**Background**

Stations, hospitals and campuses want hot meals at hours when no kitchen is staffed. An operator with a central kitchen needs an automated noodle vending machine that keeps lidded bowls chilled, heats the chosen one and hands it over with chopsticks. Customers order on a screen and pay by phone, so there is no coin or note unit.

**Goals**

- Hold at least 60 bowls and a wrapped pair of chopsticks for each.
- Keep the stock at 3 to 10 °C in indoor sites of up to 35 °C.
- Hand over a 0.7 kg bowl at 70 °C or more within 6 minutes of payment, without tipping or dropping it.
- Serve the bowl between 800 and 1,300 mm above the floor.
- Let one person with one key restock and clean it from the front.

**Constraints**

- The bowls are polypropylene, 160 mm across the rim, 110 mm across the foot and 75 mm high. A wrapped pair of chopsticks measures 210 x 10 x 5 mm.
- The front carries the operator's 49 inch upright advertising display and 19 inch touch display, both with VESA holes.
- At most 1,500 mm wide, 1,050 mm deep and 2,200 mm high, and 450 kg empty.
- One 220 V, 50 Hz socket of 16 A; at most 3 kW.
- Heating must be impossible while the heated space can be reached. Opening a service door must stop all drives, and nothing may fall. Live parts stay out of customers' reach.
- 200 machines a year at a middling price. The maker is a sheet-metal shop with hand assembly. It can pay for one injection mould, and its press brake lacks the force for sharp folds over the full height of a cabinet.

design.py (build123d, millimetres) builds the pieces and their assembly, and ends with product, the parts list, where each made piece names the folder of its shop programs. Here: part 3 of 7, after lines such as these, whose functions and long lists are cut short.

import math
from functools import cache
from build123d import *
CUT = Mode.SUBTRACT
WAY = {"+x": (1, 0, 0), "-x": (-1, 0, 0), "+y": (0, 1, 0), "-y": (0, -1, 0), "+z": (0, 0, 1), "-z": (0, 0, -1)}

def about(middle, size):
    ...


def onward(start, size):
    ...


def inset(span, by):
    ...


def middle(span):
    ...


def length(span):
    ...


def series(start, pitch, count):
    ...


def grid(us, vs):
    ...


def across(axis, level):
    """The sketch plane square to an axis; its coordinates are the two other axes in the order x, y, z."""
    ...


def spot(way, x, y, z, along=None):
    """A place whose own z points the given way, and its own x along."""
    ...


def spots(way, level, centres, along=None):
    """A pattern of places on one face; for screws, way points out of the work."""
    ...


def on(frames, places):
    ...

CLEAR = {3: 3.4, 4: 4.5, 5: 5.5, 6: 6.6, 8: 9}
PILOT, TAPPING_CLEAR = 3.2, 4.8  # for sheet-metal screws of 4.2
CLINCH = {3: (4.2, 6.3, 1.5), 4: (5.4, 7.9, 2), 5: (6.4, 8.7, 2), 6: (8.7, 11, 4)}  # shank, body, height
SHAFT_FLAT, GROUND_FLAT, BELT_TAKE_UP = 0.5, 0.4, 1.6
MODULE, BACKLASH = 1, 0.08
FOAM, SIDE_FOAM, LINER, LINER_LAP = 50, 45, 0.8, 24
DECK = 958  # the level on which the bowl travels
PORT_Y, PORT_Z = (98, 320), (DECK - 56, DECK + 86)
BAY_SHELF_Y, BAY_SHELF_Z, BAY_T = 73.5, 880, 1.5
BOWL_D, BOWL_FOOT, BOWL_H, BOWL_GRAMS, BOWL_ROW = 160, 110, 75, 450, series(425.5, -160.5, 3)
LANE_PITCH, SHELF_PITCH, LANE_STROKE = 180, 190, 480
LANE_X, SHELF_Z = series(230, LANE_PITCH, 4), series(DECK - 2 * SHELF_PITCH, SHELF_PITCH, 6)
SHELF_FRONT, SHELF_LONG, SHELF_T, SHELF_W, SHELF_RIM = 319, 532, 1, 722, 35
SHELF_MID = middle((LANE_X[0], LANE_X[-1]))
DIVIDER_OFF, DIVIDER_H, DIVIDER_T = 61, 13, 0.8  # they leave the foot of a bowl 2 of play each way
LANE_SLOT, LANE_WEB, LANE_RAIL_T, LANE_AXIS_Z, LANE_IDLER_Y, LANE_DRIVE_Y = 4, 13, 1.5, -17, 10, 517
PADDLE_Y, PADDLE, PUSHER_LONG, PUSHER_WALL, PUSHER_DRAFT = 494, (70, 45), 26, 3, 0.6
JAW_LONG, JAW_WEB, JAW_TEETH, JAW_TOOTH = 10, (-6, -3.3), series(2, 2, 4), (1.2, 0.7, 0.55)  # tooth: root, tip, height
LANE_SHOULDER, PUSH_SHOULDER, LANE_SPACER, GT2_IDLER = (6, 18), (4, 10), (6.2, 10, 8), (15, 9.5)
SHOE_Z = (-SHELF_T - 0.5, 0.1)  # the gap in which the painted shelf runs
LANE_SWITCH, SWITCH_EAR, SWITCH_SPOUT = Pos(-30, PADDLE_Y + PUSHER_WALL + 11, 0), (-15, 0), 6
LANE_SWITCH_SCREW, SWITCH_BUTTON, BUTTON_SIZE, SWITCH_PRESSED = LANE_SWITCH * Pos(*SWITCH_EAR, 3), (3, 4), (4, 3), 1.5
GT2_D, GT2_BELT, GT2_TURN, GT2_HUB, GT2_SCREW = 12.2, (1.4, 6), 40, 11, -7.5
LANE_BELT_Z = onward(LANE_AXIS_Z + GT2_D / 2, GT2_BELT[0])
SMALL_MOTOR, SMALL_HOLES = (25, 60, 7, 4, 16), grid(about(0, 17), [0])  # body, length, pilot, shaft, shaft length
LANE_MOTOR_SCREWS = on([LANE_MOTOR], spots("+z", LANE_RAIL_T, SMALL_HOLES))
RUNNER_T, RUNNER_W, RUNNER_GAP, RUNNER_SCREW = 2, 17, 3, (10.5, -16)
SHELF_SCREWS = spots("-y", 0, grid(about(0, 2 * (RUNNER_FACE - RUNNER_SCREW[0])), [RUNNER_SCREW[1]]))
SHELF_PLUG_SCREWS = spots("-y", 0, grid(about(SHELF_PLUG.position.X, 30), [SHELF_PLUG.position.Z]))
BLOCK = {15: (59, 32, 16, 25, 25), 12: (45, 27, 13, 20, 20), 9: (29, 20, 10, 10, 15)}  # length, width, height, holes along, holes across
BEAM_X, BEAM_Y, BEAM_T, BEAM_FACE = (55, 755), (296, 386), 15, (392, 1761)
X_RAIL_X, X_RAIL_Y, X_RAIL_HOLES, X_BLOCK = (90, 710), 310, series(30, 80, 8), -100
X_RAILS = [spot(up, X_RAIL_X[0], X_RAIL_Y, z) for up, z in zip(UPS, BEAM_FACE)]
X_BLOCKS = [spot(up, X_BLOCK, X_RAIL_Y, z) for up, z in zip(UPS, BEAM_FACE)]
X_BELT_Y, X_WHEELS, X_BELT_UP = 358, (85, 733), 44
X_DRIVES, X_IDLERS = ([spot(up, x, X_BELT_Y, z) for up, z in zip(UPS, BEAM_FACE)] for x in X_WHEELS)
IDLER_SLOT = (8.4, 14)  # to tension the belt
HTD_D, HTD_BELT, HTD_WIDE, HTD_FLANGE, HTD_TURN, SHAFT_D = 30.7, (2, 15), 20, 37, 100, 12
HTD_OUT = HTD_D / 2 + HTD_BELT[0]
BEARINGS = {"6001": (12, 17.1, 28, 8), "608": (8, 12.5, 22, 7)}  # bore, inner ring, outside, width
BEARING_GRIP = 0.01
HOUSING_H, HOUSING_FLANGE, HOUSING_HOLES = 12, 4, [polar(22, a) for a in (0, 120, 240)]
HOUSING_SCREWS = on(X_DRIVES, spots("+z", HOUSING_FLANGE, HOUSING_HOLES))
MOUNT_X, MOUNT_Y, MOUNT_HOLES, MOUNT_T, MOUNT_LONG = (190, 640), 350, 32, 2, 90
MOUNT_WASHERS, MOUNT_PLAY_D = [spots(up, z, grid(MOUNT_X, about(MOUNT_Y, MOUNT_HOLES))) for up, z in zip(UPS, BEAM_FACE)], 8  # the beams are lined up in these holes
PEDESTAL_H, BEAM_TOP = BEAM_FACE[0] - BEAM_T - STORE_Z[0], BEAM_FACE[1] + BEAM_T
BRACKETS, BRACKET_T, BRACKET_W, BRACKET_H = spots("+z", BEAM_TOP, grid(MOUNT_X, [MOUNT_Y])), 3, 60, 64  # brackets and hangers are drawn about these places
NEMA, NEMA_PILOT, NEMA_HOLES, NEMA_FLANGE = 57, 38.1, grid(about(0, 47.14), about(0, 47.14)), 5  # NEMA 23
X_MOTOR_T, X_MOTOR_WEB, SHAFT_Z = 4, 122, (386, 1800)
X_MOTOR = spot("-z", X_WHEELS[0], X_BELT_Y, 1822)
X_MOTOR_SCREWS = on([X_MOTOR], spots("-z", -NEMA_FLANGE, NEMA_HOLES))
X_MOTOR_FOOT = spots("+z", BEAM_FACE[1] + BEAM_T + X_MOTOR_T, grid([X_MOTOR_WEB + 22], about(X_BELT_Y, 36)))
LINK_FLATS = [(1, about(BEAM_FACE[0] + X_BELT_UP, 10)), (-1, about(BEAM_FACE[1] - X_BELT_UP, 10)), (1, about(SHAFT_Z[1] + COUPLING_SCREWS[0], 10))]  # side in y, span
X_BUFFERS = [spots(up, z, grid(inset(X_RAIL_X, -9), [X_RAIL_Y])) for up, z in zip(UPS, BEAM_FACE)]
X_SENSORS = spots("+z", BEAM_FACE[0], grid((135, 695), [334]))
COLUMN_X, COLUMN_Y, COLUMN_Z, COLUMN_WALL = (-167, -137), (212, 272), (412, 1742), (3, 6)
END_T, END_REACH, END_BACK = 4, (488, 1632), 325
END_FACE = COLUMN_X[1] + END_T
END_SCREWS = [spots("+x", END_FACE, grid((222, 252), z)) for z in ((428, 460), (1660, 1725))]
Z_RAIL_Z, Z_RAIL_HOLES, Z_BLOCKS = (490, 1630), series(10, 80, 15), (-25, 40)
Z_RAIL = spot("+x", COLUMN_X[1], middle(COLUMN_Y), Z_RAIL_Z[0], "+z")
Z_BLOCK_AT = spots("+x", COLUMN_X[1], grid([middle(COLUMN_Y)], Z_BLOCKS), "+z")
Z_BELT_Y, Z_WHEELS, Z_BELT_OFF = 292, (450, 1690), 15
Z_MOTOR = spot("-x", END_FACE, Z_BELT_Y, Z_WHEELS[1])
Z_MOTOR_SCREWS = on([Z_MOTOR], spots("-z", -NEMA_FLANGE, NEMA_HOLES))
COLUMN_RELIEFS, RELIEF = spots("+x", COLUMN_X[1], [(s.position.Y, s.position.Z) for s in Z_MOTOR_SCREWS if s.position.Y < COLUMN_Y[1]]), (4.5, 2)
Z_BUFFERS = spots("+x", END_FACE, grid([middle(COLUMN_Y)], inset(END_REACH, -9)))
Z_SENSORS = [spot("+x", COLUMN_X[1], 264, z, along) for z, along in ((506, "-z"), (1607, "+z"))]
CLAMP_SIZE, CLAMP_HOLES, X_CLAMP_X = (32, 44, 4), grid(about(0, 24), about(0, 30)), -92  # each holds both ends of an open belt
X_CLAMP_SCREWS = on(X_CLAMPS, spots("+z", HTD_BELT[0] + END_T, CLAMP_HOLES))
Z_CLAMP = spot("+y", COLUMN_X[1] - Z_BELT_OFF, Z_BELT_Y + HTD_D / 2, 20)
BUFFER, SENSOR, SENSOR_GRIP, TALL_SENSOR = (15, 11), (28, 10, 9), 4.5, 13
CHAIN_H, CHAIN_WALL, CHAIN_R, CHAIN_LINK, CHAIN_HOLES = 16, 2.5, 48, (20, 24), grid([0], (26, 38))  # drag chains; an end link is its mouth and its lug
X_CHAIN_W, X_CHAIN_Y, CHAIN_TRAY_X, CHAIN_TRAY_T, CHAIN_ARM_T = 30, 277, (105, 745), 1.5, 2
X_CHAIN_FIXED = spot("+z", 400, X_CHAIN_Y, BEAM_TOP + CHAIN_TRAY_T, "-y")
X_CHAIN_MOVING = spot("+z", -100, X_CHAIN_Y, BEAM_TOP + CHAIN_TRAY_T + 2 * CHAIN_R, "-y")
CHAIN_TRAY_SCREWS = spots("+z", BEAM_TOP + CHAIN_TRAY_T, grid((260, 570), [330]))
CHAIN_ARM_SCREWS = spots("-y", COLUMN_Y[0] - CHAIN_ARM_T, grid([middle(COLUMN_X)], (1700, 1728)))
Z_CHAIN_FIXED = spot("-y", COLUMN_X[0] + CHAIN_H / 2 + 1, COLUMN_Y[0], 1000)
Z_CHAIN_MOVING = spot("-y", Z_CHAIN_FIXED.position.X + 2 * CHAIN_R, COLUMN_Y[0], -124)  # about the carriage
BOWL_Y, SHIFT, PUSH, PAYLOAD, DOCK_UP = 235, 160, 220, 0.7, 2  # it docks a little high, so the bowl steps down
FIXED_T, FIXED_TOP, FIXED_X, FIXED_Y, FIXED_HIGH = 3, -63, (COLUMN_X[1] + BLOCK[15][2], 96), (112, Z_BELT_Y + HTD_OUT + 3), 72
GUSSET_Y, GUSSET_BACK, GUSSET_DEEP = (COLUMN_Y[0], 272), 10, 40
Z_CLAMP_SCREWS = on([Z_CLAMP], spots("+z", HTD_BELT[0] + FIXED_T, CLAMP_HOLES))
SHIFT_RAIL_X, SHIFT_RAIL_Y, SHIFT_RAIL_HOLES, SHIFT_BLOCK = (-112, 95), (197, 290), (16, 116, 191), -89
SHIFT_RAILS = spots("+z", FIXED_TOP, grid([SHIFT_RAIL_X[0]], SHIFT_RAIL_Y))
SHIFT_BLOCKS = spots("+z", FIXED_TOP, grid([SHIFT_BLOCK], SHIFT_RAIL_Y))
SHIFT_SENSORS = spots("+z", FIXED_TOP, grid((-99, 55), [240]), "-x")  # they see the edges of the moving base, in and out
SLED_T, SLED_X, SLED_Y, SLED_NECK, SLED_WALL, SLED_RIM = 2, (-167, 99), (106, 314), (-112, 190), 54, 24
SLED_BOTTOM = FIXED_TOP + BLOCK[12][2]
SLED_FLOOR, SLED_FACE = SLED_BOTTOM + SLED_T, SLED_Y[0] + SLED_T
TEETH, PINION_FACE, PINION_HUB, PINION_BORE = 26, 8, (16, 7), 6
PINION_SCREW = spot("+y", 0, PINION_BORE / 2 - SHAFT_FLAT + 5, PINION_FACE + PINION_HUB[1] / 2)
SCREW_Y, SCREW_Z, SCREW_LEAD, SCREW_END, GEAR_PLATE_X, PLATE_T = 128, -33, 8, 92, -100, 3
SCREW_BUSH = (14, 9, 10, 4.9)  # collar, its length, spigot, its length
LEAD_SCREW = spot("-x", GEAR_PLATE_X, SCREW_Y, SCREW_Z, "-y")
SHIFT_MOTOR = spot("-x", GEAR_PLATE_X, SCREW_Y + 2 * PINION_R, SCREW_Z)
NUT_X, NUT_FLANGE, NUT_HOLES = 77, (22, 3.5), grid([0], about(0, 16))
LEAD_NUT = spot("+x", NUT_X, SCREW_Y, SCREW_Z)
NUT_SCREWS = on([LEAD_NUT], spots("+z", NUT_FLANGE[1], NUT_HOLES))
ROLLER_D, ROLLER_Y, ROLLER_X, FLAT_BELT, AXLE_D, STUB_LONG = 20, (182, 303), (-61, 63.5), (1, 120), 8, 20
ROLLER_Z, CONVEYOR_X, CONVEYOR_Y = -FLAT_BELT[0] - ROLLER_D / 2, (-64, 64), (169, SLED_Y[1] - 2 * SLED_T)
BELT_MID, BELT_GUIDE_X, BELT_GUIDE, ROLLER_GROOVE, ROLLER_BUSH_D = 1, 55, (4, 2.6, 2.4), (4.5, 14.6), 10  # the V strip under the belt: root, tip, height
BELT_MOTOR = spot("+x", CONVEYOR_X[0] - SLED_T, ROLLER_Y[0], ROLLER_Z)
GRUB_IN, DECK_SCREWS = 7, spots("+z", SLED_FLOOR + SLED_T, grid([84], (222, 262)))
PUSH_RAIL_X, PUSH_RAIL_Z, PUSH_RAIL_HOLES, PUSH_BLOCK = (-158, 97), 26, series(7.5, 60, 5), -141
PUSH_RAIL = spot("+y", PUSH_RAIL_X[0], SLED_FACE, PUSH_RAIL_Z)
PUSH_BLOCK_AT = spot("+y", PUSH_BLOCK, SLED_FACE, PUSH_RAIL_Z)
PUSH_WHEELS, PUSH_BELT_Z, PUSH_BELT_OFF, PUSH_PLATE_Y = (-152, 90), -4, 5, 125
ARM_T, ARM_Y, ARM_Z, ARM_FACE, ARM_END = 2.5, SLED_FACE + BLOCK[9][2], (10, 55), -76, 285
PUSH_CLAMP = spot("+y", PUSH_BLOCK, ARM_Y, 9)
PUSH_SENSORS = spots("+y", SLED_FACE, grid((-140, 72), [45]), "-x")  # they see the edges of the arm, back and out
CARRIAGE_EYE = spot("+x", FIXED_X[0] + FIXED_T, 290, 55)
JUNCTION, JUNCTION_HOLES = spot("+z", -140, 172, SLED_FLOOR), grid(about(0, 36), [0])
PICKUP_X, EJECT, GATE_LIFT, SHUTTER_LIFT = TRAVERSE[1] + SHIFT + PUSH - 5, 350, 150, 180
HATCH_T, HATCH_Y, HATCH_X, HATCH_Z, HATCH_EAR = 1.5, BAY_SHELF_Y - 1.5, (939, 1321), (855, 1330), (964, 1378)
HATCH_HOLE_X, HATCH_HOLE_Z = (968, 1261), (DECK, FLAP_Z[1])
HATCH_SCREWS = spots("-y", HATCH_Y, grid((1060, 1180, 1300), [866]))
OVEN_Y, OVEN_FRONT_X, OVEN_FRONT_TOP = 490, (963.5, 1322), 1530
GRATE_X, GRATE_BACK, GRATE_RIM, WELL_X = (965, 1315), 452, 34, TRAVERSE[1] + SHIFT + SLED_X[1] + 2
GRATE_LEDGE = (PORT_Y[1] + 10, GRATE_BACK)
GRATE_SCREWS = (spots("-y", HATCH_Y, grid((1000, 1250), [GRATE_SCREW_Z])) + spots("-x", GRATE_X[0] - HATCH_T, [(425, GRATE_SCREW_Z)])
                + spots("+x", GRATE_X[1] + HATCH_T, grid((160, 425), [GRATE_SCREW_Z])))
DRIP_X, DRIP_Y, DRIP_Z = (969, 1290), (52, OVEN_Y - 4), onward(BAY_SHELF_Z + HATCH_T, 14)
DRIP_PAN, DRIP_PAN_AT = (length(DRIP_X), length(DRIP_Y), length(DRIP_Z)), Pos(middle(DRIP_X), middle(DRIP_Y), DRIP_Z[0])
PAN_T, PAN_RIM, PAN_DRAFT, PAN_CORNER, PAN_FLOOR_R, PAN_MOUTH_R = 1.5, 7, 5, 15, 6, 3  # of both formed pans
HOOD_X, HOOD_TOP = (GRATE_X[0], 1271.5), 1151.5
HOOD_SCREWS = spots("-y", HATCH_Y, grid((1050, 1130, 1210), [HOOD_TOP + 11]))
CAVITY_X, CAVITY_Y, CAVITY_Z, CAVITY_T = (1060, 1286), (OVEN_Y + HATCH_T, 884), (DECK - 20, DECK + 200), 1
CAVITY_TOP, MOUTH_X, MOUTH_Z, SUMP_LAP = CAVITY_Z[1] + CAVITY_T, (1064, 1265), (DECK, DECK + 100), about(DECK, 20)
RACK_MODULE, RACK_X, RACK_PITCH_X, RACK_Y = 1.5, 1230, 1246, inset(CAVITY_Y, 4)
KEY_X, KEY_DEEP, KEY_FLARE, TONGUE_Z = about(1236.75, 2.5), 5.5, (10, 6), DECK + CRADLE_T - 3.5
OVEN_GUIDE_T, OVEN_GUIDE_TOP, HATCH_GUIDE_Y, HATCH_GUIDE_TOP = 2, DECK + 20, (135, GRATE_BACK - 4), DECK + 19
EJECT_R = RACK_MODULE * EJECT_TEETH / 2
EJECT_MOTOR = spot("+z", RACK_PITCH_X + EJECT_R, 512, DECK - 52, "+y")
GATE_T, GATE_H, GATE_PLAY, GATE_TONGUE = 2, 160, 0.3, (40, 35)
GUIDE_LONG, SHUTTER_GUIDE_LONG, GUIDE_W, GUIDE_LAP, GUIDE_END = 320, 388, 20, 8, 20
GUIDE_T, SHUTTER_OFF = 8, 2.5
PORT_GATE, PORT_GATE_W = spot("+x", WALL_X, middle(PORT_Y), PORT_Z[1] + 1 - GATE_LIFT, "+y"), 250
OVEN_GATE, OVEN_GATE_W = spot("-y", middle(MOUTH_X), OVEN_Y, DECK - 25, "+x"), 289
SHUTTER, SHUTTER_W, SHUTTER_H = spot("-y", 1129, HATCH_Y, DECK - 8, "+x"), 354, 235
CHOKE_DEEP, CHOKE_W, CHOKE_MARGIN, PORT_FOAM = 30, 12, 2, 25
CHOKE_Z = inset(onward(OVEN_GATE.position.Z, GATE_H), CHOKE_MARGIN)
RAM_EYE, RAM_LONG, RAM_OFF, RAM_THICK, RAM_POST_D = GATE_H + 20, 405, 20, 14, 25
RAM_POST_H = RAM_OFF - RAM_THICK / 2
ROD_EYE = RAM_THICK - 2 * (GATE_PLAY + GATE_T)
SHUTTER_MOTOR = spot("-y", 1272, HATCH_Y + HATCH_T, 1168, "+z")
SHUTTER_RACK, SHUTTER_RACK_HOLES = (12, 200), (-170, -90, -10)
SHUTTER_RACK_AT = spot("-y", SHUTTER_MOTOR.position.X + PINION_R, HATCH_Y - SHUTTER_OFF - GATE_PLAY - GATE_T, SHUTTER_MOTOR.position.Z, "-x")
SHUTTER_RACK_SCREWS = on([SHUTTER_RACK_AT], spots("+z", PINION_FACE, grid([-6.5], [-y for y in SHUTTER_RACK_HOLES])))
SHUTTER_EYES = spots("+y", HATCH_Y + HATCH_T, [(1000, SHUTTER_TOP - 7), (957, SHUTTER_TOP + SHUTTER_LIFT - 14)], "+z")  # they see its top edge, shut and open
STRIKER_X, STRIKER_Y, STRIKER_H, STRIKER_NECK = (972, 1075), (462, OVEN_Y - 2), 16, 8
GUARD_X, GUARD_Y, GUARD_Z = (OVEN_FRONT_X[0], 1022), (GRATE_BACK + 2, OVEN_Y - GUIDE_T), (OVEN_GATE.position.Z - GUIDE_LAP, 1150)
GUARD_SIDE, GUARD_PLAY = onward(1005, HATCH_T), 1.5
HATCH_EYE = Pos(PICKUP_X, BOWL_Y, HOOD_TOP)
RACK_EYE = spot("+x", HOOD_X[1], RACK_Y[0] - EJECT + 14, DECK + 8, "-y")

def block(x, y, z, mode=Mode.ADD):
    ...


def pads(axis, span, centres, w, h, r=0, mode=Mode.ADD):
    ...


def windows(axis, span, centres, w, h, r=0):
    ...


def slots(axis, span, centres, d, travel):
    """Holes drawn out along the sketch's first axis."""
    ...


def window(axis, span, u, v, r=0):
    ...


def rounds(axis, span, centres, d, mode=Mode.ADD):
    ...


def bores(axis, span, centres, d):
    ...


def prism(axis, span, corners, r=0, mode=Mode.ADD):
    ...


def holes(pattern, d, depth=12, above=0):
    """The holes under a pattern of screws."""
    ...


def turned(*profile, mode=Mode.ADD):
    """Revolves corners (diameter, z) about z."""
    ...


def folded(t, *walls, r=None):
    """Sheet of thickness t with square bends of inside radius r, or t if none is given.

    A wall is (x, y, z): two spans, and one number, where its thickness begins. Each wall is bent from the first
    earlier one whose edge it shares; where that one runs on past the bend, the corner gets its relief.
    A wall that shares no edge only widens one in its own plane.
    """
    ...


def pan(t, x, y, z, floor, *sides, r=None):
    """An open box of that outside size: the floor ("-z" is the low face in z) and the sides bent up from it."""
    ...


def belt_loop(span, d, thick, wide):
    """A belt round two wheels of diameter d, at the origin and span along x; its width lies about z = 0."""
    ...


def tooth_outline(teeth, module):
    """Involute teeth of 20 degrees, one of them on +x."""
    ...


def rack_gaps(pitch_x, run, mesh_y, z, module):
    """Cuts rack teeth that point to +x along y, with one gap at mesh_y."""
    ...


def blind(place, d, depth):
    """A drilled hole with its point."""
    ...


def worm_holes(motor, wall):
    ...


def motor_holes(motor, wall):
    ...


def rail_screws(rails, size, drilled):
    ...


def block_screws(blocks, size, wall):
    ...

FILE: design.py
def make_buffer():
    d, high = BUFFER
    with BuildPart() as p:
        turned((0, -4), (4, -4), (4, 0), (d, 0), (d, high - 1), (d - 2, high), (0, high))
    return p.part


def make_sensor(high=SENSOR[2]):
    """About its screw; its eye lies 10 along x."""
    long, wide, _ = SENSOR
    with BuildPart() as p:
        pads("z", (0, high), [(2, 0)], long, wide, 1.5)
        bores("z", (0, high), [(0, 0)], CLEAR[3])
        bores("z", (SENSOR_GRIP, high), [(0, 0)], 6.2)
    return p.part


def sensor_holes(places, sight=0):
    holes(places, CLINCH[3][0], 3)
    if sight:
        holes(on(places, [Pos(10, 0, 0)]), sight, 3)


# ================================================================ shelves and lanes
def make_shelf():
    x, y, t = about(0, SHELF_W), (0, SHELF_LONG), SHELF_T
    lanes = [lane - SHELF_MID for lane in LANE_X]
    with BuildPart() as p:
        folded(t, (x, y, -t), (x[0], inset(y, 2.5), (-t, SHELF_RIM)), (x[1] - t, inset(y, 2.5), (-t, SHELF_RIM)),
               (inset(x, 2), 0, (-32, 0)), (inset(x, RUNNER_W), SHELF_LONG - t, (-40, 0)))
        first = PADDLE_Y + PUSHER_WALL - LANE_STROKE - 3
        windows("z", (-t, 0), grid(lanes, [middle((first, SHELF_LONG + 5))]), LANE_SLOT, SHELF_LONG + 5 - first, 1.5)
        windows("y", (SHELF_LONG - 2.5 * t, SHELF_LONG), grid(lanes, [-8]), 25, 18)  # the pushers go in from behind
        holes(SHELF_SCREWS, CLEAR[4])
        holes(SHELF_PLUG_SCREWS, CLEAR[3])
        for place, d in ((LANE_SWITCH, SWITCH_SPOUT + 0.5), (LANE_SWITCH_SCREW, PILOT)):
            bores("z", (-t, 0), [(lane + place.position.X, place.position.Y) for lane in lanes], d)
    return p.part


def make_divider():
    """Two of these guide the feet of a lane's bowls; about its inner face and the middle of the shelf."""
    t, y = DIVIDER_T, about(0, SHELF_LONG - 10)
    with BuildPart() as p:
        pan(t, (0, 10), y, (0, DIVIDER_H), "-x", "-z")
        for end, way in zip(y, (1, -1)):
            prism("x", (0, t), [(end, 5), (end + way * 14, DIVIDER_H), (end, DIVIDER_H)], mode=CUT)
    return p.part


def make_lane_switch():
    """About the spout of its lead, which also keeps it from turning."""
    with BuildPart() as p:
        pads("z", (0, 7), [(0, 0)], 18, 16, 1.5)
        pads("z", (0, 3), [SWITCH_EAR], 14, 11, 1.5)
        rounds("z", (-4, 0), [(0, 0)], SWITCH_SPOUT)
        windows("y", (-8, 0), [SWITCH_BUTTON], *[size + 0.06 for size in BUTTON_SIZE])
        bores("z", (0, 3), [SWITCH_EAR], TAPPING_CLEAR)
    return p.part


def make_lane_switch_button():
    """As the paddle presses it in when the lane is home."""
    with BuildPart() as p:
        pads("y", (PADDLE_Y + PUSHER_WALL - LANE_SWITCH.position.Y, -1), [SWITCH_BUTTON], *BUTTON_SIZE)
    return p.part


def make_lane_rail():
    web = onward(LANE_WEB, LANE_RAIL_T)
    with BuildPart() as p:
        pan(LANE_RAIL_T, onward(LANE_WEB, 16), (2.5, SHELF_LONG - 2.5), (-31, -SHELF_T), "-x", "+z")
        slots("x", web, [(s.position.Y, s.position.Z) for s in LANE_MOTOR_SCREWS], CLEAR[3], BELT_TAKE_UP)  # the motor slides to tension the belt
        slots("x", web, [(LANE_DRIVE_Y, LANE_AXIS_Z)], SMALL_MOTOR[2] + 0.2, BELT_TAKE_UP)
        bores("x", web, [(LANE_IDLER_Y, LANE_AXIS_Z)], 5.1)
    return p.part


def pusher_sections():
    """Behind the paddle, as (x, z): the shoe that rides in the slot, and the jaw into which the belt is pushed sideways."""
    w, belt = PUSHER_WALL, LANE_BELT_Z
    foot = onward(SHOE_Z[0], -w)
    shoe = [(about(0, 36), (SHOE_Z[1], w)), (about(0, LANE_SLOT - 0.6), (foot[0], w)), (about(0, 22), foot)]
    jaw = [(about(0, 2.4), (belt[1] + 0.05, foot[1])), (JAW_WEB, (belt[0] - 2.5, foot[1])), ((JAW_WEB[0], 3), (belt[0] - 2.5, belt[0] - 0.05))]
    return (shoe, PUSHER_LONG), (jaw, JAW_LONG)


def make_pusher():
    wide, high = PADDLE
    back = PADDLE_Y + PUSHER_WALL
    with BuildPart() as p:
        pads("y", (PADDLE_Y, back), [(0, middle((SHOE_Z[1], high)))], wide, high - SHOE_Z[1], 5)
        for section, long in pusher_sections():
            with BuildSketch(across("y", back)):
                for x, z in section:
                    with Locations((middle(x), middle(z))):
                        Rectangle(length(x), length(z))
            extrude(amount=-long, taper=PUSHER_DRAFT)
        (root, tip, rise), level = JAW_TOOTH, LANE_BELT_Z[0]
        for y in JAW_TEETH:  # they stand between the teeth of a GT2 belt
            prism("x", (middle(JAW_WEB), 2.8), [(back + y + u / 2, level + v) for u, v in ((-root, -0.3), (root, -0.3), (tip, rise), (-tip, rise))])
        for x in about(0, 26):
            with BuildSketch(across("y", back)) as root, Locations((x, 18)):
                Rectangle(2, 34)
            with BuildSketch(across("y", back + 20)) as tip, Locations((x, 1.75)):
                Rectangle(1.5, 1)
            loft([root.sketch, tip.sketch], ruled=True)
    return p.part


def make_gt2_idler(d):
    """Runs on a shoulder screw of that diameter; the belt lies about z = 0."""
    bore, (flange, wide) = d + 0.1, GT2_IDLER
    low, high = about(0, wide)
    with BuildPart() as p:
        turned((bore, low), (flange, low), (flange, -3.5), (GT2_D, -3.5), (GT2_D, 3.5), (flange, 3.5), (flange, high), (bore, high))
    return p.part


def make_shelf_plug():
    with BuildPart() as p:
        pads("z", (0, 6), [(0, 0)], 38, 16, 2)
        pads("z", (6, 26), [(0, 0)], 24, 16, 2)
        pads("z", (10, 24), [(0, 9)], 6, 3)
        bores("z", (0, 6), grid(about(0, 30), [0]), 3)
    return p.part


def make_bowl():
    with BuildPart() as p:
        turned((0, 0), (BOWL_FOOT, 0), (BOWL_D - 10, BOWL_H - 7), (BOWL_D, BOWL_H - 7), (BOWL_D, BOWL_H - 3), (BOWL_D - 8, BOWL_H), (BOWL_D - 20, BOWL_H), (BOWL_D - 26, BOWL_H - 3), (0, BOWL_H - 3))
    return p.part


# ================================================================ gantry
def beam(k):
    z = onward(BEAM_FACE[k], BEAM_T if k else -BEAM_T)
    through = lambda pattern, d: bores("z", z, [(s.position.X, s.position.Y) for s in pattern], d)
    with BuildPart() as p:
        block(BEAM_X, BEAM_Y, z)
        through(rail_screws([X_RAILS[k]], 15, X_RAIL_HOLES) + ([] if k else X_SENSORS), 3)
        through(HOUSING_SCREWS[3 * k:3 * k + 3] + X_BUFFERS[k] + (CHAIN_TRAY_SCREWS if k else []), 4)
        through(MOUNT_WASHERS[k], MOUNT_PLAY_D)
        through([X_DRIVES[k]], SHAFT_D + 2)
        slots("z", z, [(X_WHEELS[1], X_BELT_Y)], IDLER_SLOT[0], IDLER_SLOT[1] - IDLER_SLOT[0])
        if k:
            through(X_MOTOR_FOOT, 5)
    return p.part


def make_lower_beam():
    return beam(0)


def make_upper_beam():
    return beam(1)


def make_bearing_housing():
    seat, wide = BEARINGS["6001"][2] - BEARING_GRIP, BEARINGS["6001"][3]
    with BuildPart() as p:
        turned((24, 0), (53, 0), (54, 0.5), (54, HOUSING_FLANGE - 0.5), (53, HOUSING_FLANGE), (35, HOUSING_FLANGE), (35, HOUSING_H - 0.5), (34, HOUSING_H),
               (seat + 1, HOUSING_H), (seat, HOUSING_H - 0.5), (seat, HOUSING_H - wide), (24, HOUSING_H - wide))
        bores("z", (0, HOUSING_FLANGE), HOUSING_HOLES, CLEAR[4])
    return p.part


def make_pulley_spacer():
    long = X_BELT_UP - HTD_WIDE / 2 - HOUSING_H
    with BuildPart() as p:
        turned((SHAFT_D + 0.2, 0), (15, 0), (16, 0.5), (16, long - 0.5), (15, long), (SHAFT_D + 0.2, long))
    return p.part


def make_link_shaft():
    with BuildPart() as p:
        rounds("z", SHAFT_Z, [(0, 0)], SHAFT_D)
        for side, span in LINK_FLATS:
            block(about(0, SHAFT_D), onward(side * (SHAFT_D / 2 - GROUND_FLAT), side), span, CUT)
    return p.part


def make_idler_wheel():
    """The belt runs about z = 0."""
    half, seat, wide = HTD_WIDE / 2, BEARINGS["608"][2] - BEARING_GRIP, BEARINGS["608"][3]
    with BuildPart() as p:
        turned((18, -half), (HTD_FLANGE, -half), (HTD_FLANGE, 1.5 - half), (HTD_D, 1.5 - half), (HTD_D, half - 1.5), (HTD_FLANGE, half - 1.5), (HTD_FLANGE, half),
               (seat + 1, half), (seat, half - 0.5), (seat, -wide), (18, -wide))
    return p.part


def idler_spacer(belt):
    step, top = belt - HTD_WIDE / 2 - 1, belt - BEARINGS["608"][3]
    with BuildPart() as p:
        turned((8.2, 0), (18, 0), (18, step - 0.5), (17, step), (12, step), (12, top), (8.2, top))
    return p.part


def make_traverse_spacer():
    return idler_spacer(X_BELT_UP)


def make_lift_spacer():
    return idler_spacer(Z_BELT_OFF)


def make_motor_bracket():
    t, y, foot, top = X_MOTOR_T, about(X_BELT_Y, 62), BEAM_FACE[1] + BEAM_T, X_MOTOR.position.Z
    with BuildPart() as p:
        folded(t, (X_MOTOR_WEB, y, (foot, top)), ((X_WHEELS[0] - 31, X_MOTOR_WEB + t), y, top - t), (onward(X_MOTOR_WEB, 32), y, foot))
        holes([X_MOTOR], NEMA_PILOT + 0.2, 0, t)
        holes(X_MOTOR_SCREWS, 4)
        holes(X_MOTOR_FOOT, CLEAR[5])
    return p.part


def column_room():
    thin, thick = COLUMN_WALL
    return (COLUMN_X[0] + thin, COLUMN_X[1] - thick), inset(COLUMN_Y, thin)


def make_column():
    with BuildPart() as p:
        block(COLUMN_X, COLUMN_Y, COLUMN_Z)
        window("z", COLUMN_Z, *column_room())
        holes(rail_screws([Z_RAIL], 15, Z_RAIL_HOLES) + Z_SENSORS, 3, 14)
        holes(END_SCREWS[0] + END_SCREWS[1], 5, 14)
        holes(chain_screws([Z_CHAIN_FIXED]), 3, 8)
        holes(CHAIN_ARM_SCREWS, 4, 8)
        for place in COLUMN_RELIEFS:  # for the tips of the lift motor's screws
            blind(place, *RELIEF)
    return p.part


def column_end(k):
    """Joins the column to a block of the traverse, and clamps that belt."""
    t, up = END_T, -1 if k else 1
    seat = BEAM_FACE[k] + up * BLOCK[15][2]
    tab_y = X_BELT_Y - HTD_OUT
    folded(t, ((COLUMN_X[1], X_BLOCK + 30), (COLUMN_Y[0], tab_y), min(seat, seat + up * t)), (COLUMN_X[1], (COLUMN_Y[0], END_BACK), onward(seat, END_REACH[k] - seat)),
           (about(X_CLAMP_X, CLAMP_SIZE[1]), tab_y - t, onward(seat, up * (X_BELT_UP + 4))))
    holes(block_screws([X_BLOCKS[k]], 15, t), CLEAR[3], t)
    holes(END_SCREWS[k], CLEAR[5])
    holes(X_CLAMP_SCREWS[4 * k:4 * k + 4], CLEAR[4], t)
    holes([Z_BUFFERS[k]], 4)


def make_column_foot():
    with BuildPart() as p:
        column_end(0)
        windows("x", (COLUMN_X[1], END_FACE), [(Z_BELT_Y, Z_WHEELS[0])], *IDLER_SLOT, 4.1)
    return p.part


def make_column_head():
    with BuildPart() as p:
        column_end(1)
        holes([Z_MOTOR], NEMA_PILOT + 0.2, 0, END_T)
        holes(Z_MOTOR_SCREWS, 4)
    return p.part


def make_chain_end(wide):
    """The end link of a drag chain, which leaves toward -y; its lug lies on z = 0."""
    mouth, lug = CHAIN_LINK
    with BuildPart() as p:
        block(about(0, wide), (0, mouth), (0, CHAIN_H))
        window("y", (0, mouth), about(0, wide - 2 * CHAIN_WALL), inset((0, CHAIN_H), CHAIN_WALL))
        block(about(0, wide), onward(mouth, lug), (0, CHAIN_WALL))
        bores("z", (0, CHAIN_WALL), CHAIN_HOLES, CLEAR[3])
    return p.part


def chain_screws(ends, wall=CHAIN_WALL):
    return on(ends, spots("+z", wall, CHAIN_HOLES))


def make_chain_tray():
    t, y = CHAIN_TRAY_T, (X_CHAIN_Y - X_CHAIN_W / 2 - 4, BEAM_Y[0] + 10)
    with BuildPart() as p:
        pan(t, CHAIN_TRAY_X, y, onward(BEAM_TOP, CHAIN_H), "-z", "-y")
        block(inset(MOUNT_X, BRACKET_W / 2 + 15), onward(y[1], 36), onward(BEAM_TOP, t))
        holes(CHAIN_TRAY_SCREWS, CLEAR[4])
        holes(chain_screws([X_CHAIN_FIXED], 0), CLINCH[3][0])
    return p.part

def make_chain_arm():
    """Reaches over the tray to the moving end of the traverse chain."""
    t, (start, _, top) = CHAIN_ARM_T, X_CHAIN_MOVING.position
    x, y, foot = (COLUMN_X[0] + 2, start + sum(CHAIN_LINK)), COLUMN_Y[0] - t, CHAIN_ARM_SCREWS[0].position.Z - 12
    with BuildPart() as p:
        folded(t, (x, y, (foot, top)), ((start, x[1]), (y, X_CHAIN_Y + X_CHAIN_W / 2), top - t))
        prism("y", onward(y, t), [(COLUMN_X[1] - 2, foot), (x[1], foot), (x[1], top - 30), (COLUMN_X[1] - 2, top - 115)], mode=CUT)
        prism("y", onward(y, t), [(x[0], top), (x[0], top - 75), (start - 10, top - 20), (start - 10, top)], mode=CUT)
        holes(CHAIN_ARM_SCREWS, CLEAR[4])
        holes(chain_screws([X_CHAIN_MOVING], 0), CLINCH[3][0])
    return p.part


# ================================================================ carriage
def make_fixed_base():
    t, bottom = FIXED_T, FIXED_TOP - FIXED_T
    clamp, nut = Z_CLAMP.position, about(SCREW_Y, NUT_FLANGE[0])
    with BuildPart() as p:
        folded(t, (FIXED_X, (nut[1] + 6, FIXED_Y[1]), bottom), ((-40, NUT_X), (nut[0], nut[1] + 6), bottom),
               (FIXED_X[0], (COLUMN_Y[0], FIXED_Y[1]), (bottom, FIXED_HIGH)),
               ((clamp.X - CLAMP_SIZE[0] / 2 - 2, FIXED_X[0] + t), FIXED_Y[1] - t, about(clamp.Z, CLAMP_SIZE[1])), (NUT_X - t, nut, (bottom, SCREW_Z + 13)))
        holes(block_screws(Z_BLOCK_AT, 15, t), CLEAR[3], t)
        holes(Z_CLAMP_SCREWS, CLEAR[4], t)
        holes(rail_screws(SHIFT_RAILS, 12, SHIFT_RAIL_HOLES), 3)
        holes([LEAD_NUT], 10.2, t)
        holes(NUT_SCREWS, 3, 8)
        holes(SHIFT_SENSORS + [CARRIAGE_EYE], 3, t)
        window("z", (bottom, FIXED_TOP), (-65, 35), (222, 266), 10)
    return p.part


def make_gusset():
    """Under the floor and up the back of the fixed base; the front one also carries the end of the lift chain."""
    t, face, under, tip = FIXED_T, FIXED_X[0], FIXED_TOP - FIXED_T, FIXED_X[1] - 6
    back, low = face - GUSSET_BACK, under - GUSSET_DEEP
    with BuildPart() as p:
        prism("y", (0, t), [(face, FIXED_HIGH - 12), (face - 4, FIXED_HIGH - 12), (back, 10), (back, under - 15), (face + 15, low), (-45, low), (tip, under - 8), (tip, under),
                            (face + t, under), (face, under + t)])
        holes(on([Pos(0, -GUSSET_Y[0], 0)], chain_screws([Z_CHAIN_MOVING], 0)), 3)
    return p.part


def make_moving_base():
    t, z = SLED_T, (SLED_BOTTOM, SLED_FLOOR)
    with BuildPart() as p:
        folded(t, (SLED_X, SLED_Y, SLED_BOTTOM), (SLED_X, SLED_Y[0], (SLED_BOTTOM, SLED_WALL)), ((SLED_NECK[0], SLED_X[1]), SLED_Y[1] - t, onward(SLED_BOTTOM, SLED_RIM)))
        window("z", z, (SLED_X[0], SLED_NECK[0]), (SLED_NECK[1], SLED_Y[1]))  # round the column
        window("z", z, (NUT_X - FIXED_T - SHIFT - 3, NUT_X + 3), about(SCREW_Y, NUT_FLANGE[0] + 3), 2)
        window("z", z, (-50, 50), (205, 285), 10)
        holes(block_screws(SHIFT_BLOCKS, 12, t), CLEAR[3], t)
        holes(rail_screws([PUSH_RAIL], 9, PUSH_RAIL_HOLES), CLINCH[3][0])
        bores("y", (SLED_Y[0], SLED_FACE), [(PUSH_WHEELS[1], PUSH_BELT_Z)], 3)
        windows("y", (SLED_Y[0], SLED_FACE), [(PUSH_WHEELS[0], PUSH_BELT_Z)], 18, 32, 6)  # for the pulley and the motor's screws
        sensor_holes(PUSH_SENSORS)
        holes(DECK_SCREWS, CLINCH[4][0])
        holes(on([JUNCTION], spots("+z", 0, JUNCTION_HOLES)), CLINCH[3][0], t)
    return p.part


def make_gear_plate():
    x, motor_y = onward(GEAR_PLATE_X, -PLATE_T), SHIFT_MOTOR.position.Y
    with BuildPart() as p:
        prism("x", x, [(SLED_FACE + 4, SLED_FLOOR), (motor_y + 15, SLED_FLOOR), (motor_y + 15, SCREW_Z + 2), (motor_y + 7, SCREW_Z + 17), (SLED_FACE + 4, SCREW_Z + 17)])
        holes([LEAD_SCREW], SCREW_BUSH[2], 0, PLATE_T)
        motor_holes(SHIFT_MOTOR, PLATE_T)
    return p.part


def make_pusher_plate():
    """The motor slides on it to tension the belt."""
    y = onward(PUSH_PLATE_Y, PLATE_T)
    with BuildPart() as p:
        block(about(PUSH_WHEELS[0], 28), y, (SLED_FLOOR, PUSH_BELT_Z + 17))
        windows("y", y, [(PUSH_WHEELS[0], PUSH_BELT_Z)], SMALL_MOTOR[2] + 0.2 + BELT_TAKE_UP, SMALL_MOTOR[2] + 0.2, 3.5)
        slots("y", y, [(PUSH_WHEELS[0], PUSH_BELT_Z + up) for up, _ in SMALL_HOLES], CLEAR[3], BELT_TAKE_UP)
    return p.part


def make_motor_cheek():
    x = onward(CONVEYOR_X[0], -SLED_T)
    with BuildPart() as p:
        front, back = CONVEYOR_Y  # it rises round the motor only, where no bowl comes
        prism("x", x, [(front, SLED_FLOOR), (back, SLED_FLOOR), (back, -1), (front + 40, -1), (front + 26, 6), (front, 6)])
        motor_holes(BELT_MOTOR, SLED_T)
        windows("x", x, [(ROLLER_Y[1], ROLLER_Z)], 9, CLEAR[4], 2.2)
    return p.part


def make_side_deck():
    x = onward(CONVEYOR_X[1], SLED_T)
    with BuildPart() as p:
        pan(SLED_T, (x[0], SLED_X[1]), CONVEYOR_Y, (SLED_FLOOR, 0), "-x", "+z", "-z")
        holes(DECK_SCREWS, CLEAR[4])
        holes(DECK_SCREWS, 7, -1, -SLED_FLOOR)  # for the driver
        bores("x", x, [(ROLLER_Y[0], ROLLER_Z)], CLEAR[4])
        windows("x", x, [(ROLLER_Y[1], ROLLER_Z)], 9, CLEAR[4], 2.2)
    return p.part


def make_belt_bed():
    with BuildPart() as p:
        block((CONVEYOR_X[0], BELT_GUIDE_X - ROLLER_GROOVE[0] / 2), inset(ROLLER_Y, ROLLER_D / 2 + 6), onward(-FLAT_BELT[0] - 0.1, -SLED_T))
    return p.part


def make_carriage_belt():
    """A strip on its inside runs in grooves of both rollers, and keeps it on track when a bowl is pushed off sideways."""
    (root, tip, high), span, z = BELT_GUIDE, length(ROLLER_Y), BELT_GUIDE_X - BELT_MID
    with BuildPart() as p:
        belt_loop(span, ROLLER_D, *FLAT_BELT)
        with BuildSketch(Plane.XY.offset(z)) as s, Locations((span / 2, 0)):
            SlotCenterToCenter(span, ROLLER_D)
        with BuildSketch(Plane.YZ.offset(span / 2)) as section:
            Polygon(*[(ROLLER_D / 2 - deep, z + side * wide / 2) for deep, wide, side in ((-0.1, root, -1), (-0.1, root, 1), (high, tip, 1), (high, tip, -1))], align=None)
        sweep(section.sketch, s.sketch.wire())
    return p.part


def roller_profile(start, long):
    """The outside from the far end, with the groove for the belt's strip."""
    (low, high), root = about(BELT_GUIDE_X - start, ROLLER_GROOVE[0]), ROLLER_GROOVE[1]
    return [(ROLLER_D, long), (ROLLER_D, high), (root, high), (root, low), (ROLLER_D, low), (ROLLER_D, 0)]


def drive_roller_blank():
    long = length(ROLLER_X)
    with BuildPart() as p:
        turned((0, 0), (0, long), *roller_profile(ROLLER_X[0], long))
    return p.part


def make_drive_roller():
    """Along z from the motor's end."""
    with BuildPart() as p:
        add(drive_roller_blank())
        blind(spot("-z", 0, 0, 0), PINION_BORE + 0.1, 18)
        blind(spot("+z", 0, 0, length(ROLLER_X)), ROLLER_BUSH_D, STUB_LONG + 2)
        holes([spot("+y", 0, ROLLER_D / 2, GRUB_IN)], 4, ROLLER_D / 2)
    return p.part


def make_tail_roller():
    long = length(CONVEYOR_X) - 1
    with BuildPart() as p:
        turned((AXLE_D + 0.1, 0), (AXLE_D + 0.1, long), *roller_profile(CONVEYOR_X[0] + 0.5, long))
    return p.part


def axle(long, *ends):
    with BuildPart() as p:
        turned((0, 0), (AXLE_D - 0.8, 0), (AXLE_D, 0.4), (AXLE_D, long - 0.4), (AXLE_D - 0.8, long), (0, long))
        for end in ends:
            holes([end], 4, 9)
            blind(end, 3.3, 12)
    return p.part


def make_tail_axle():
    return axle(length(CONVEYOR_X), spot("-z", 0, 0, 0), spot("+z", 0, 0, length(CONVEYOR_X)))


def make_stub_axle():
    return axle(STUB_LONG, spot("-z", 0, 0, 0))


def make_pinion():
    (hub, long), tip = PINION_HUB, MODULE * (TEETH + 2)
    top = PINION_FACE + long
    with BuildPart() as p:
        turned((PINION_BORE, 0), (tip, 0), (tip, PINION_FACE), (hub, PINION_FACE), (hub, top - 0.5), (hub - 1, top), (PINION_BORE, top))
        extrude(tooth_outline(TEETH, MODULE), top, dir=WAY["+z"], mode=Mode.INTERSECT)
        holes([PINION_SCREW], 4, 5.5, 1)
    return p.part


def make_screw_bush():
    collar, long, spigot, reach = SCREW_BUSH
    bore = PINION_BORE + 0.06
    with BuildPart() as p:
        turned((bore, -long), (collar - 1, -long), (collar, 0.5 - long), (collar, 0), (spigot + 0.04, 0), (spigot + 0.04, reach - 0.5), (spigot - 0.8, reach), (bore, reach))
    return p.part


def make_lead_screw():
    """Tr8 x 8 with one end turned down."""
    shoulder, end = -SCREW_BUSH[1] - 0.1, GEAR_PLATE_X - SCREW_END
    with BuildPart() as p:
        turned((0, end), (7, end), (8, end + 0.5), (8, shoulder), (PINION_BORE, shoulder), (PINION_BORE, 19.5), (PINION_BORE - 1, 20), (0, 20))
        block(about(0, PINION_BORE), (PINION_BORE / 2 - SHAFT_FLAT, PINION_BORE), (8, 20), CUT)
    return p.part


def make_lead_nut():
    flange, thick = NUT_FLANGE
    with BuildPart() as p:
        turned((8.1, -7), (10, -7), (10, 0), (flange, 0), (flange, thick), (10, thick), (10, 8), (8.1, 8))
        bores("z", (0, thick), NUT_HOLES, CLEAR[3])
    return p.part


def make_pusher_arm():
    t = ARM_T
    with BuildPart() as p:
        folded(t, ((PUSH_BLOCK - 14, ARM_FACE), ARM_Y, ARM_Z), (ARM_FACE - t, (ARM_Y, ARM_END), ARM_Z), (about(PUSH_BLOCK, 9), ARM_Y, (4, ARM_Z[0])))
        holes(block_screws([PUSH_BLOCK_AT], 9, t), CLEAR[3], t)
        holes([PUSH_CLAMP], CLEAR[3], 0, t)
        prism("x", onward(ARM_FACE, -t), [(ARM_END - 28, ARM_Z[1]), (ARM_END, ARM_Z[1]), (ARM_END, ARM_Z[0] + 6)], mode=CUT)  # leads a bowl in
    return p.part


def make_pusher_clamp():
    """About its screw; the belt lies in its slit."""
    belt = PUSH_CLAMP.position.Z - PUSH_BELT_Z - GT2_D / 2
    with BuildPart() as p:
        block(about(0, 6), (-5, belt + 2.5), (-9, 0))
        block(about(0, 6), (belt - GT2_BELT[0], belt), (-9, -1.8), CUT)
        bores("z", (-6, 0), [(0, 0)], 3)
    return p.part


def make_junction_box():
    with BuildPart() as p:
        pads("z", (0, 2), [(0, 0)], 44, 20, 2)
        pads("z", (0, 22), [(0, 0)], 26, 30, 3)
        bores("z", (0, 2), JUNCTION_HOLES, CLEAR[3])
    return p.part


# ================================================================ hatch and oven
# A gate is drawn about the middle of its lower edge on its wall: x across, y up, z off the wall.
def guide_places(gate, wide, long=GUIDE_LONG):
    edge = wide / 2 + GATE_PLAY
    return [gate * Pos(side * edge, long / 2 - GUIDE_LAP, 0) * Rot(0, 0, turn) for side, turn in ((1, 0), (-1, 180))]


def guide_holes(long):
    return grid([(GUIDE_W - GUIDE_LAP) / 2], about(0, long - 2 * GUIDE_END) + (0,))


def guide_screws(gate, wide, long=GUIDE_LONG, thick=GUIDE_T):
    return on(guide_places(gate, wide, long), spots("+z", thick, guide_holes(long)))


def oven_guide_screws():
    """The lower two on the left also hold the switch guard."""
    on_guard = lambda at: at.X < GUARD_X[1] and at.Z < GUARD_Z[1]
    return [screw * Pos(0, 0, HATCH_T * on_guard(screw.position)) for screw in guide_screws(OVEN_GATE, OVEN_GATE_W)]


def guide_section(off):
    """Corners (x, z) about the gate's edge; the gate runs off that far from the wall."""
    top, out, groove = GUIDE_T + off, GUIDE_W - GUIDE_LAP, off + GATE_T + 2 * GATE_PLAY
    foot = [(0, off), (-GUIDE_LAP, off), (-GUIDE_LAP, 0)] if off else [(0, 0)]
    return [(out, 0), (out, top), (-GUIDE_LAP, top), (-GUIDE_LAP, groove), (0, groove), *foot]


def guide(off, long):
    with BuildPart() as p:
        prism("y", about(0, long), guide_section(off))
        bores("z", (0, GUIDE_T + off), guide_holes(long), CLEAR[4])
    return p.part


def make_gate_guide():
    return guide(0, GUIDE_LONG)


def make_shutter_guide():
    return guide(SHUTTER_OFF, SHUTTER_GUIDE_LONG)


def gate_plate(wide):
    z = onward(GATE_PLAY, GATE_T)
    pads("z", z, [(0, GATE_H / 2)], wide, GATE_H, 3)
    pads("z", z, [(0, GATE_H)], GATE_TONGUE[0], 2 * GATE_TONGUE[1], 6)
    return z


def gate_pan(t, wide, margin, deep):
    pan(t, about(0, wide - 2 * GUIDE_LAP - 2 * margin), inset((0, GATE_H), margin), onward(GATE_PLAY + GATE_T, deep), "+z", "-x", "+x", "-y", "+y")


def make_port_door():
    with BuildPart() as p:
        gate_plate(PORT_GATE_W)
    return p.part


def make_port_door_cover():
    with BuildPart() as p:
        gate_pan(LINER, PORT_GATE_W, 2, PORT_FOAM + LINER)
    return p.part


def make_port_door_foam():
    with BuildPart() as p:
        pads("z", onward(GATE_PLAY + GATE_T, PORT_FOAM), [(0, GATE_H / 2)], PORT_GATE_W - 2 * GUIDE_LAP - 8, GATE_H - 8, 2)
    return p.part


def make_oven_door():
    """Its slots open into the quarter-wave choke, which runs unbroken round the mouth between the two pans."""
    mouth = CHOKE_MARGIN + CHOKE_W / 2 + 0.5
    with BuildPart() as p:
        z = gate_plate(OVEN_GATE_W)
        windows("z", z, grid(series(-105, 42, 6), inset((0, GATE_H), mouth)), 36, 5, 2)
        windows("z", z, grid(about(0, OVEN_GATE_W - 2 * GUIDE_LAP - 2 * mouth), series(GATE_H / 2 - 42, 42, 3)), 5, 36, 2)
    return p.part


def make_outer_choke():
    with BuildPart() as p:
        gate_pan(CAVITY_T, OVEN_GATE_W, CHOKE_MARGIN, CHOKE_DEEP + CAVITY_T)
    return p.part


def make_inner_choke():
    with BuildPart() as p:
        gate_pan(CAVITY_T, OVEN_GATE_W, CHOKE_MARGIN + CHOKE_W, CHOKE_DEEP)
    return p.part


def make_striker():
    """Reaches from the door round its guide and through the guard to the primary and the monitor switch."""
    z, neck = onward(CHOKE_Z[1], GATE_T), inset(GUARD_SIDE, -2 * GUARD_PLAY)
    with BuildPart() as p:
        pan(GATE_T, STRIKER_X, STRIKER_Y, onward(CHOKE_Z[1], STRIKER_H), "-z", "-y")
        window("z", z, (neck[0], STRIKER_X[1]), onward(OVEN_Y, -GUIDE_T - 5))
        window("z", z, neck, (STRIKER_Y[0] + STRIKER_NECK, OVEN_Y))
    return p.part


def make_switch_guard():
    """Keeps a hand in the hatch from the two mains interlocks and their wires. A small finger still fits through the slot for the striker, so the terminals are sleeved."""
    t, (left, right), (front, back) = HATCH_T, GUARD_X, GUARD_Y
    with BuildPart() as p:
        folded(t, ((left, GUARD_SIDE[1]), front, GUARD_Z), (GUARD_SIDE[0], GUARD_Y, GUARD_Z), ((GUARD_SIDE[0], right), back - t, GUARD_Z))
        window("x", GUARD_SIDE, inset(onward(STRIKER_Y[0], STRIKER_NECK), -GUARD_PLAY), (CHOKE_Z[1] - 2 * GUARD_PLAY, GUARD_Z[1]))
        holes(oven_guide_screws(), TAPPING_CLEAR)
    return p.part


def make_actuator_post():
    with BuildPart() as p:
        turned((6, 0), (RAM_POST_D, 0), (RAM_POST_D, RAM_POST_H - 1), (RAM_POST_D - 2, RAM_POST_H), (6, RAM_POST_H))
    return p.part


def make_ram_body():
    """A rod actuator along -y from its fixed eye."""
    z = about(0, RAM_THICK)
    with BuildPart() as p:
        pads("z", z, [(0, -4)], 18, 26, 8)
        pads("y", (-44, -14), [(14, 0)], 54, 24, 10)
        rounds("y", (-235, -44), [(0, 0)], 22)
        rounds("y", (-105, -44), [(27, 0)], 23)
        bores("y", (-235, -50), [(0, 0)], RAM_THICK + 0.06)
        bores("z", z, [(0, 0)], CLEAR[6])
    return p.part


def make_ram_rod():
    with BuildPart() as p:
        rounds("y", (-9, 200), [(0, 0)], RAM_THICK)
        windows("y", (-9, 14), grid([0], about(0, ROD_EYE + 4)), RAM_THICK, 4)
        bores("z", about(0, RAM_THICK), [(0, 0)], CLEAR[6])
    return p.part


def make_shutter():
    z = onward(SHUTTER_OFF + GATE_PLAY, GATE_T)
    motor = SHUTTER_MOTOR.position - SHUTTER.position
    with BuildPart() as p:
        pads("z", z, [(0, SHUTTER_H / 2)], SHUTTER_W, SHUTTER_H, 3)
        window("z", z, about(motor.X, 9), (motor.Z - SHUTTER_LIFT - 6, motor.Z + 6), 4)
        holes(on([SHUTTER.inverse()], SHUTTER_RACK_SCREWS), CLINCH[3][0])
    return p.part


def make_shutter_rack():
    """About the point where it meshes."""
    wide, long = SHUTTER_RACK
    z, y = (0, PINION_FACE), (-10, long - 10)
    with BuildPart() as p:
        block((MODULE - wide, MODULE), y, z)
        rack_gaps(0, y, 0, z, MODULE)
        holes(on([SHUTTER_RACK_AT.inverse()], SHUTTER_RACK_SCREWS), CLEAR[3])
    return p.part


def make_hatch_front():
    y, (left, right), (low, high), (ear, top) = onward(HATCH_Y, HATCH_T), HATCH_X, HATCH_Z, HATCH_EAR
    with BuildPart() as p:
        prism("y", y, [(left, low), (right, low), (right, high), (ear, high), (ear, top), (left, top)], 4)
        window("y", y, HATCH_HOLE_X, HATCH_HOLE_Z, 2)
        window("y", y, inset(DRIP_X, -2), (DRIP_Z[0], DRIP_Z[1] + 2))
        holes(HATCH_SCREWS + GRATE_SCREWS[:2], TAPPING_CLEAR)
        holes(HOOD_SCREWS, CLEAR[3])
        holes(guide_screws(SHUTTER, SHUTTER_W, SHUTTER_GUIDE_LONG), PILOT)
        worm_holes(SHUTTER_MOTOR, HATCH_T)
        sensor_holes(SHUTTER_EYES, 7)
    return p.part


def make_hatch_base():
    """Ties the hatch front to the oven front, and carries the grate and the drip pan."""
    t, x, y, z = HATCH_T, inset(GRATE_X, -HATCH_T), (HATCH_Y + HATCH_T, OVEN_Y), (BAY_SHELF_Z, DECK - 18)
    low = (DRIP_Z[1], z[1])
    with BuildPart() as p:
        pan(t, x, y, z, "-z", "-x", "+x")
        window("x", onward(x[0], t), (y[0], GRATE_LEDGE[0]), low)  # the carriage docks here
        window("x", x, (GRATE_BACK, y[1]), low)
        holes(GRATE_SCREWS[2:], TAPPING_CLEAR)
    return p.part


def pan_hollow(size, wall=0):
    """The inside of a formed pan, or with its wall the outside."""
    long, wide, high = size
    with BuildPart() as p:
        with BuildSketch(Plane.XY.offset(high)):
            RectangleRounded(long - 2 * (PAN_RIM - wall), wide - 2 * (PAN_RIM - wall), PAN_CORNER + wall)
        extrude(amount=PAN_T - wall - high, taper=PAN_DRAFT)
        fillet(p.edges().group_by(Axis.Z)[0], PAN_FLOOR_R + wall)
    return p.part


def formed_pan(size):
    """Vacuum formed without a seam, and trimmed square on its rim."""
    long, wide, high = size
    outside, inside = pan_hollow(size, PAN_T), pan_hollow(size)
    with BuildPart() as p:
        pads("z", onward(high, -PAN_T), [(0, 0)], long, wide)
        add(outside)
        add(inside, mode=CUT)
        for face, radius in ((-2, PAN_MOUTH_R - PAN_T), (-1, PAN_MOUTH_R)):
            fillet(p.faces().filter_by(Plane.XY).sort_by(Axis.Z)[face].inner_wires()[0].edges(), radius)
    return p.part


def make_drip_pan():
    """Pulls out to the front once the right door is open."""
    return formed_pan(DRIP_PAN)


def make_grate():
    t, y, z, rim = HATCH_T, (HATCH_Y + HATCH_T, GRATE_BACK), onward(DECK, -HATCH_T), onward(DECK, -GRATE_RIM)
    with BuildPart() as p:
        folded(t, (GRATE_X, y, z[0]), (inset(GRATE_X, 2 * t), y[0], rim), (inset(GRATE_X, 2 * t), y[1] - t, rim), (GRATE_X[1] - t, inset(y, 2 * t), rim),
               (GRATE_X[0], inset(GRATE_LEDGE, 2 * t), rim))
        window("z", z, (GRATE_X[0] - 9, WELL_X), PORT_Y, 3)  # the carriage docks here
        windows("z", z, grid(series(PICKUP_X - 80, 20, 8), series(BOWL_Y - 90, 60, 5)), 6, 44, 2.9)
        holes(GRATE_SCREWS, PILOT)
    return p.part


def rack_guide(t, wall, y, foot, top):
    """Its tongue runs in the groove of the rack, and keeps the rack down."""
    tongue = about(middle(KEY_X), t)
    folded(t, ((tongue[0], wall), y, top - t), (wall - t, y, (foot, top)), (tongue[0], y, (TONGUE_Z, top)))


def make_hatch_rack_guide():
    with BuildPart() as p:
        rack_guide(HATCH_T, HOOD_X[1], HATCH_GUIDE_Y, DECK, HATCH_GUIDE_TOP)
        sensor_holes([RACK_EYE], 7)
    return p.part


def make_oven_rack_guide():
    """Welded along the wall, right beside the pinion."""
    with BuildPart() as p:
        rack_guide(OVEN_GUIDE_T, CAVITY_X[1], CAVITY_Y, DECK, OVEN_GUIDE_TOP)
        holes([EJECT_MOTOR], 2 * (EJECT_R + RACK_MODULE) + 1, 0, 80)
    return p.part


def make_hood():
    """Stands on the grate and on the rack's guide."""
    t, y = HATCH_T, (HATCH_Y + HATCH_T, GRATE_BACK)
    sides = inset(y, 2 * t)
    with BuildPart() as p:
        folded(t, (HOOD_X, y, HOOD_TOP - t), (HOOD_X[1] - t, sides, (HATCH_GUIDE_TOP, HOOD_TOP)), (HOOD_X[0], sides, (DECK, HOOD_TOP)),
               ((1030, 1230), y[0], onward(HOOD_TOP - t, 20)), (inset(HOOD_X, 2 * t), y[1] - t, (MOUTH_Z[1] + 20, HOOD_TOP)))
        window("x", onward(HOOD_X[0], t), PORT_Y, PORT_Z, 3)
        holes(HOOD_SCREWS, CLINCH[3][0])
        sensor_holes([HATCH_EYE], 7)
    return p.part
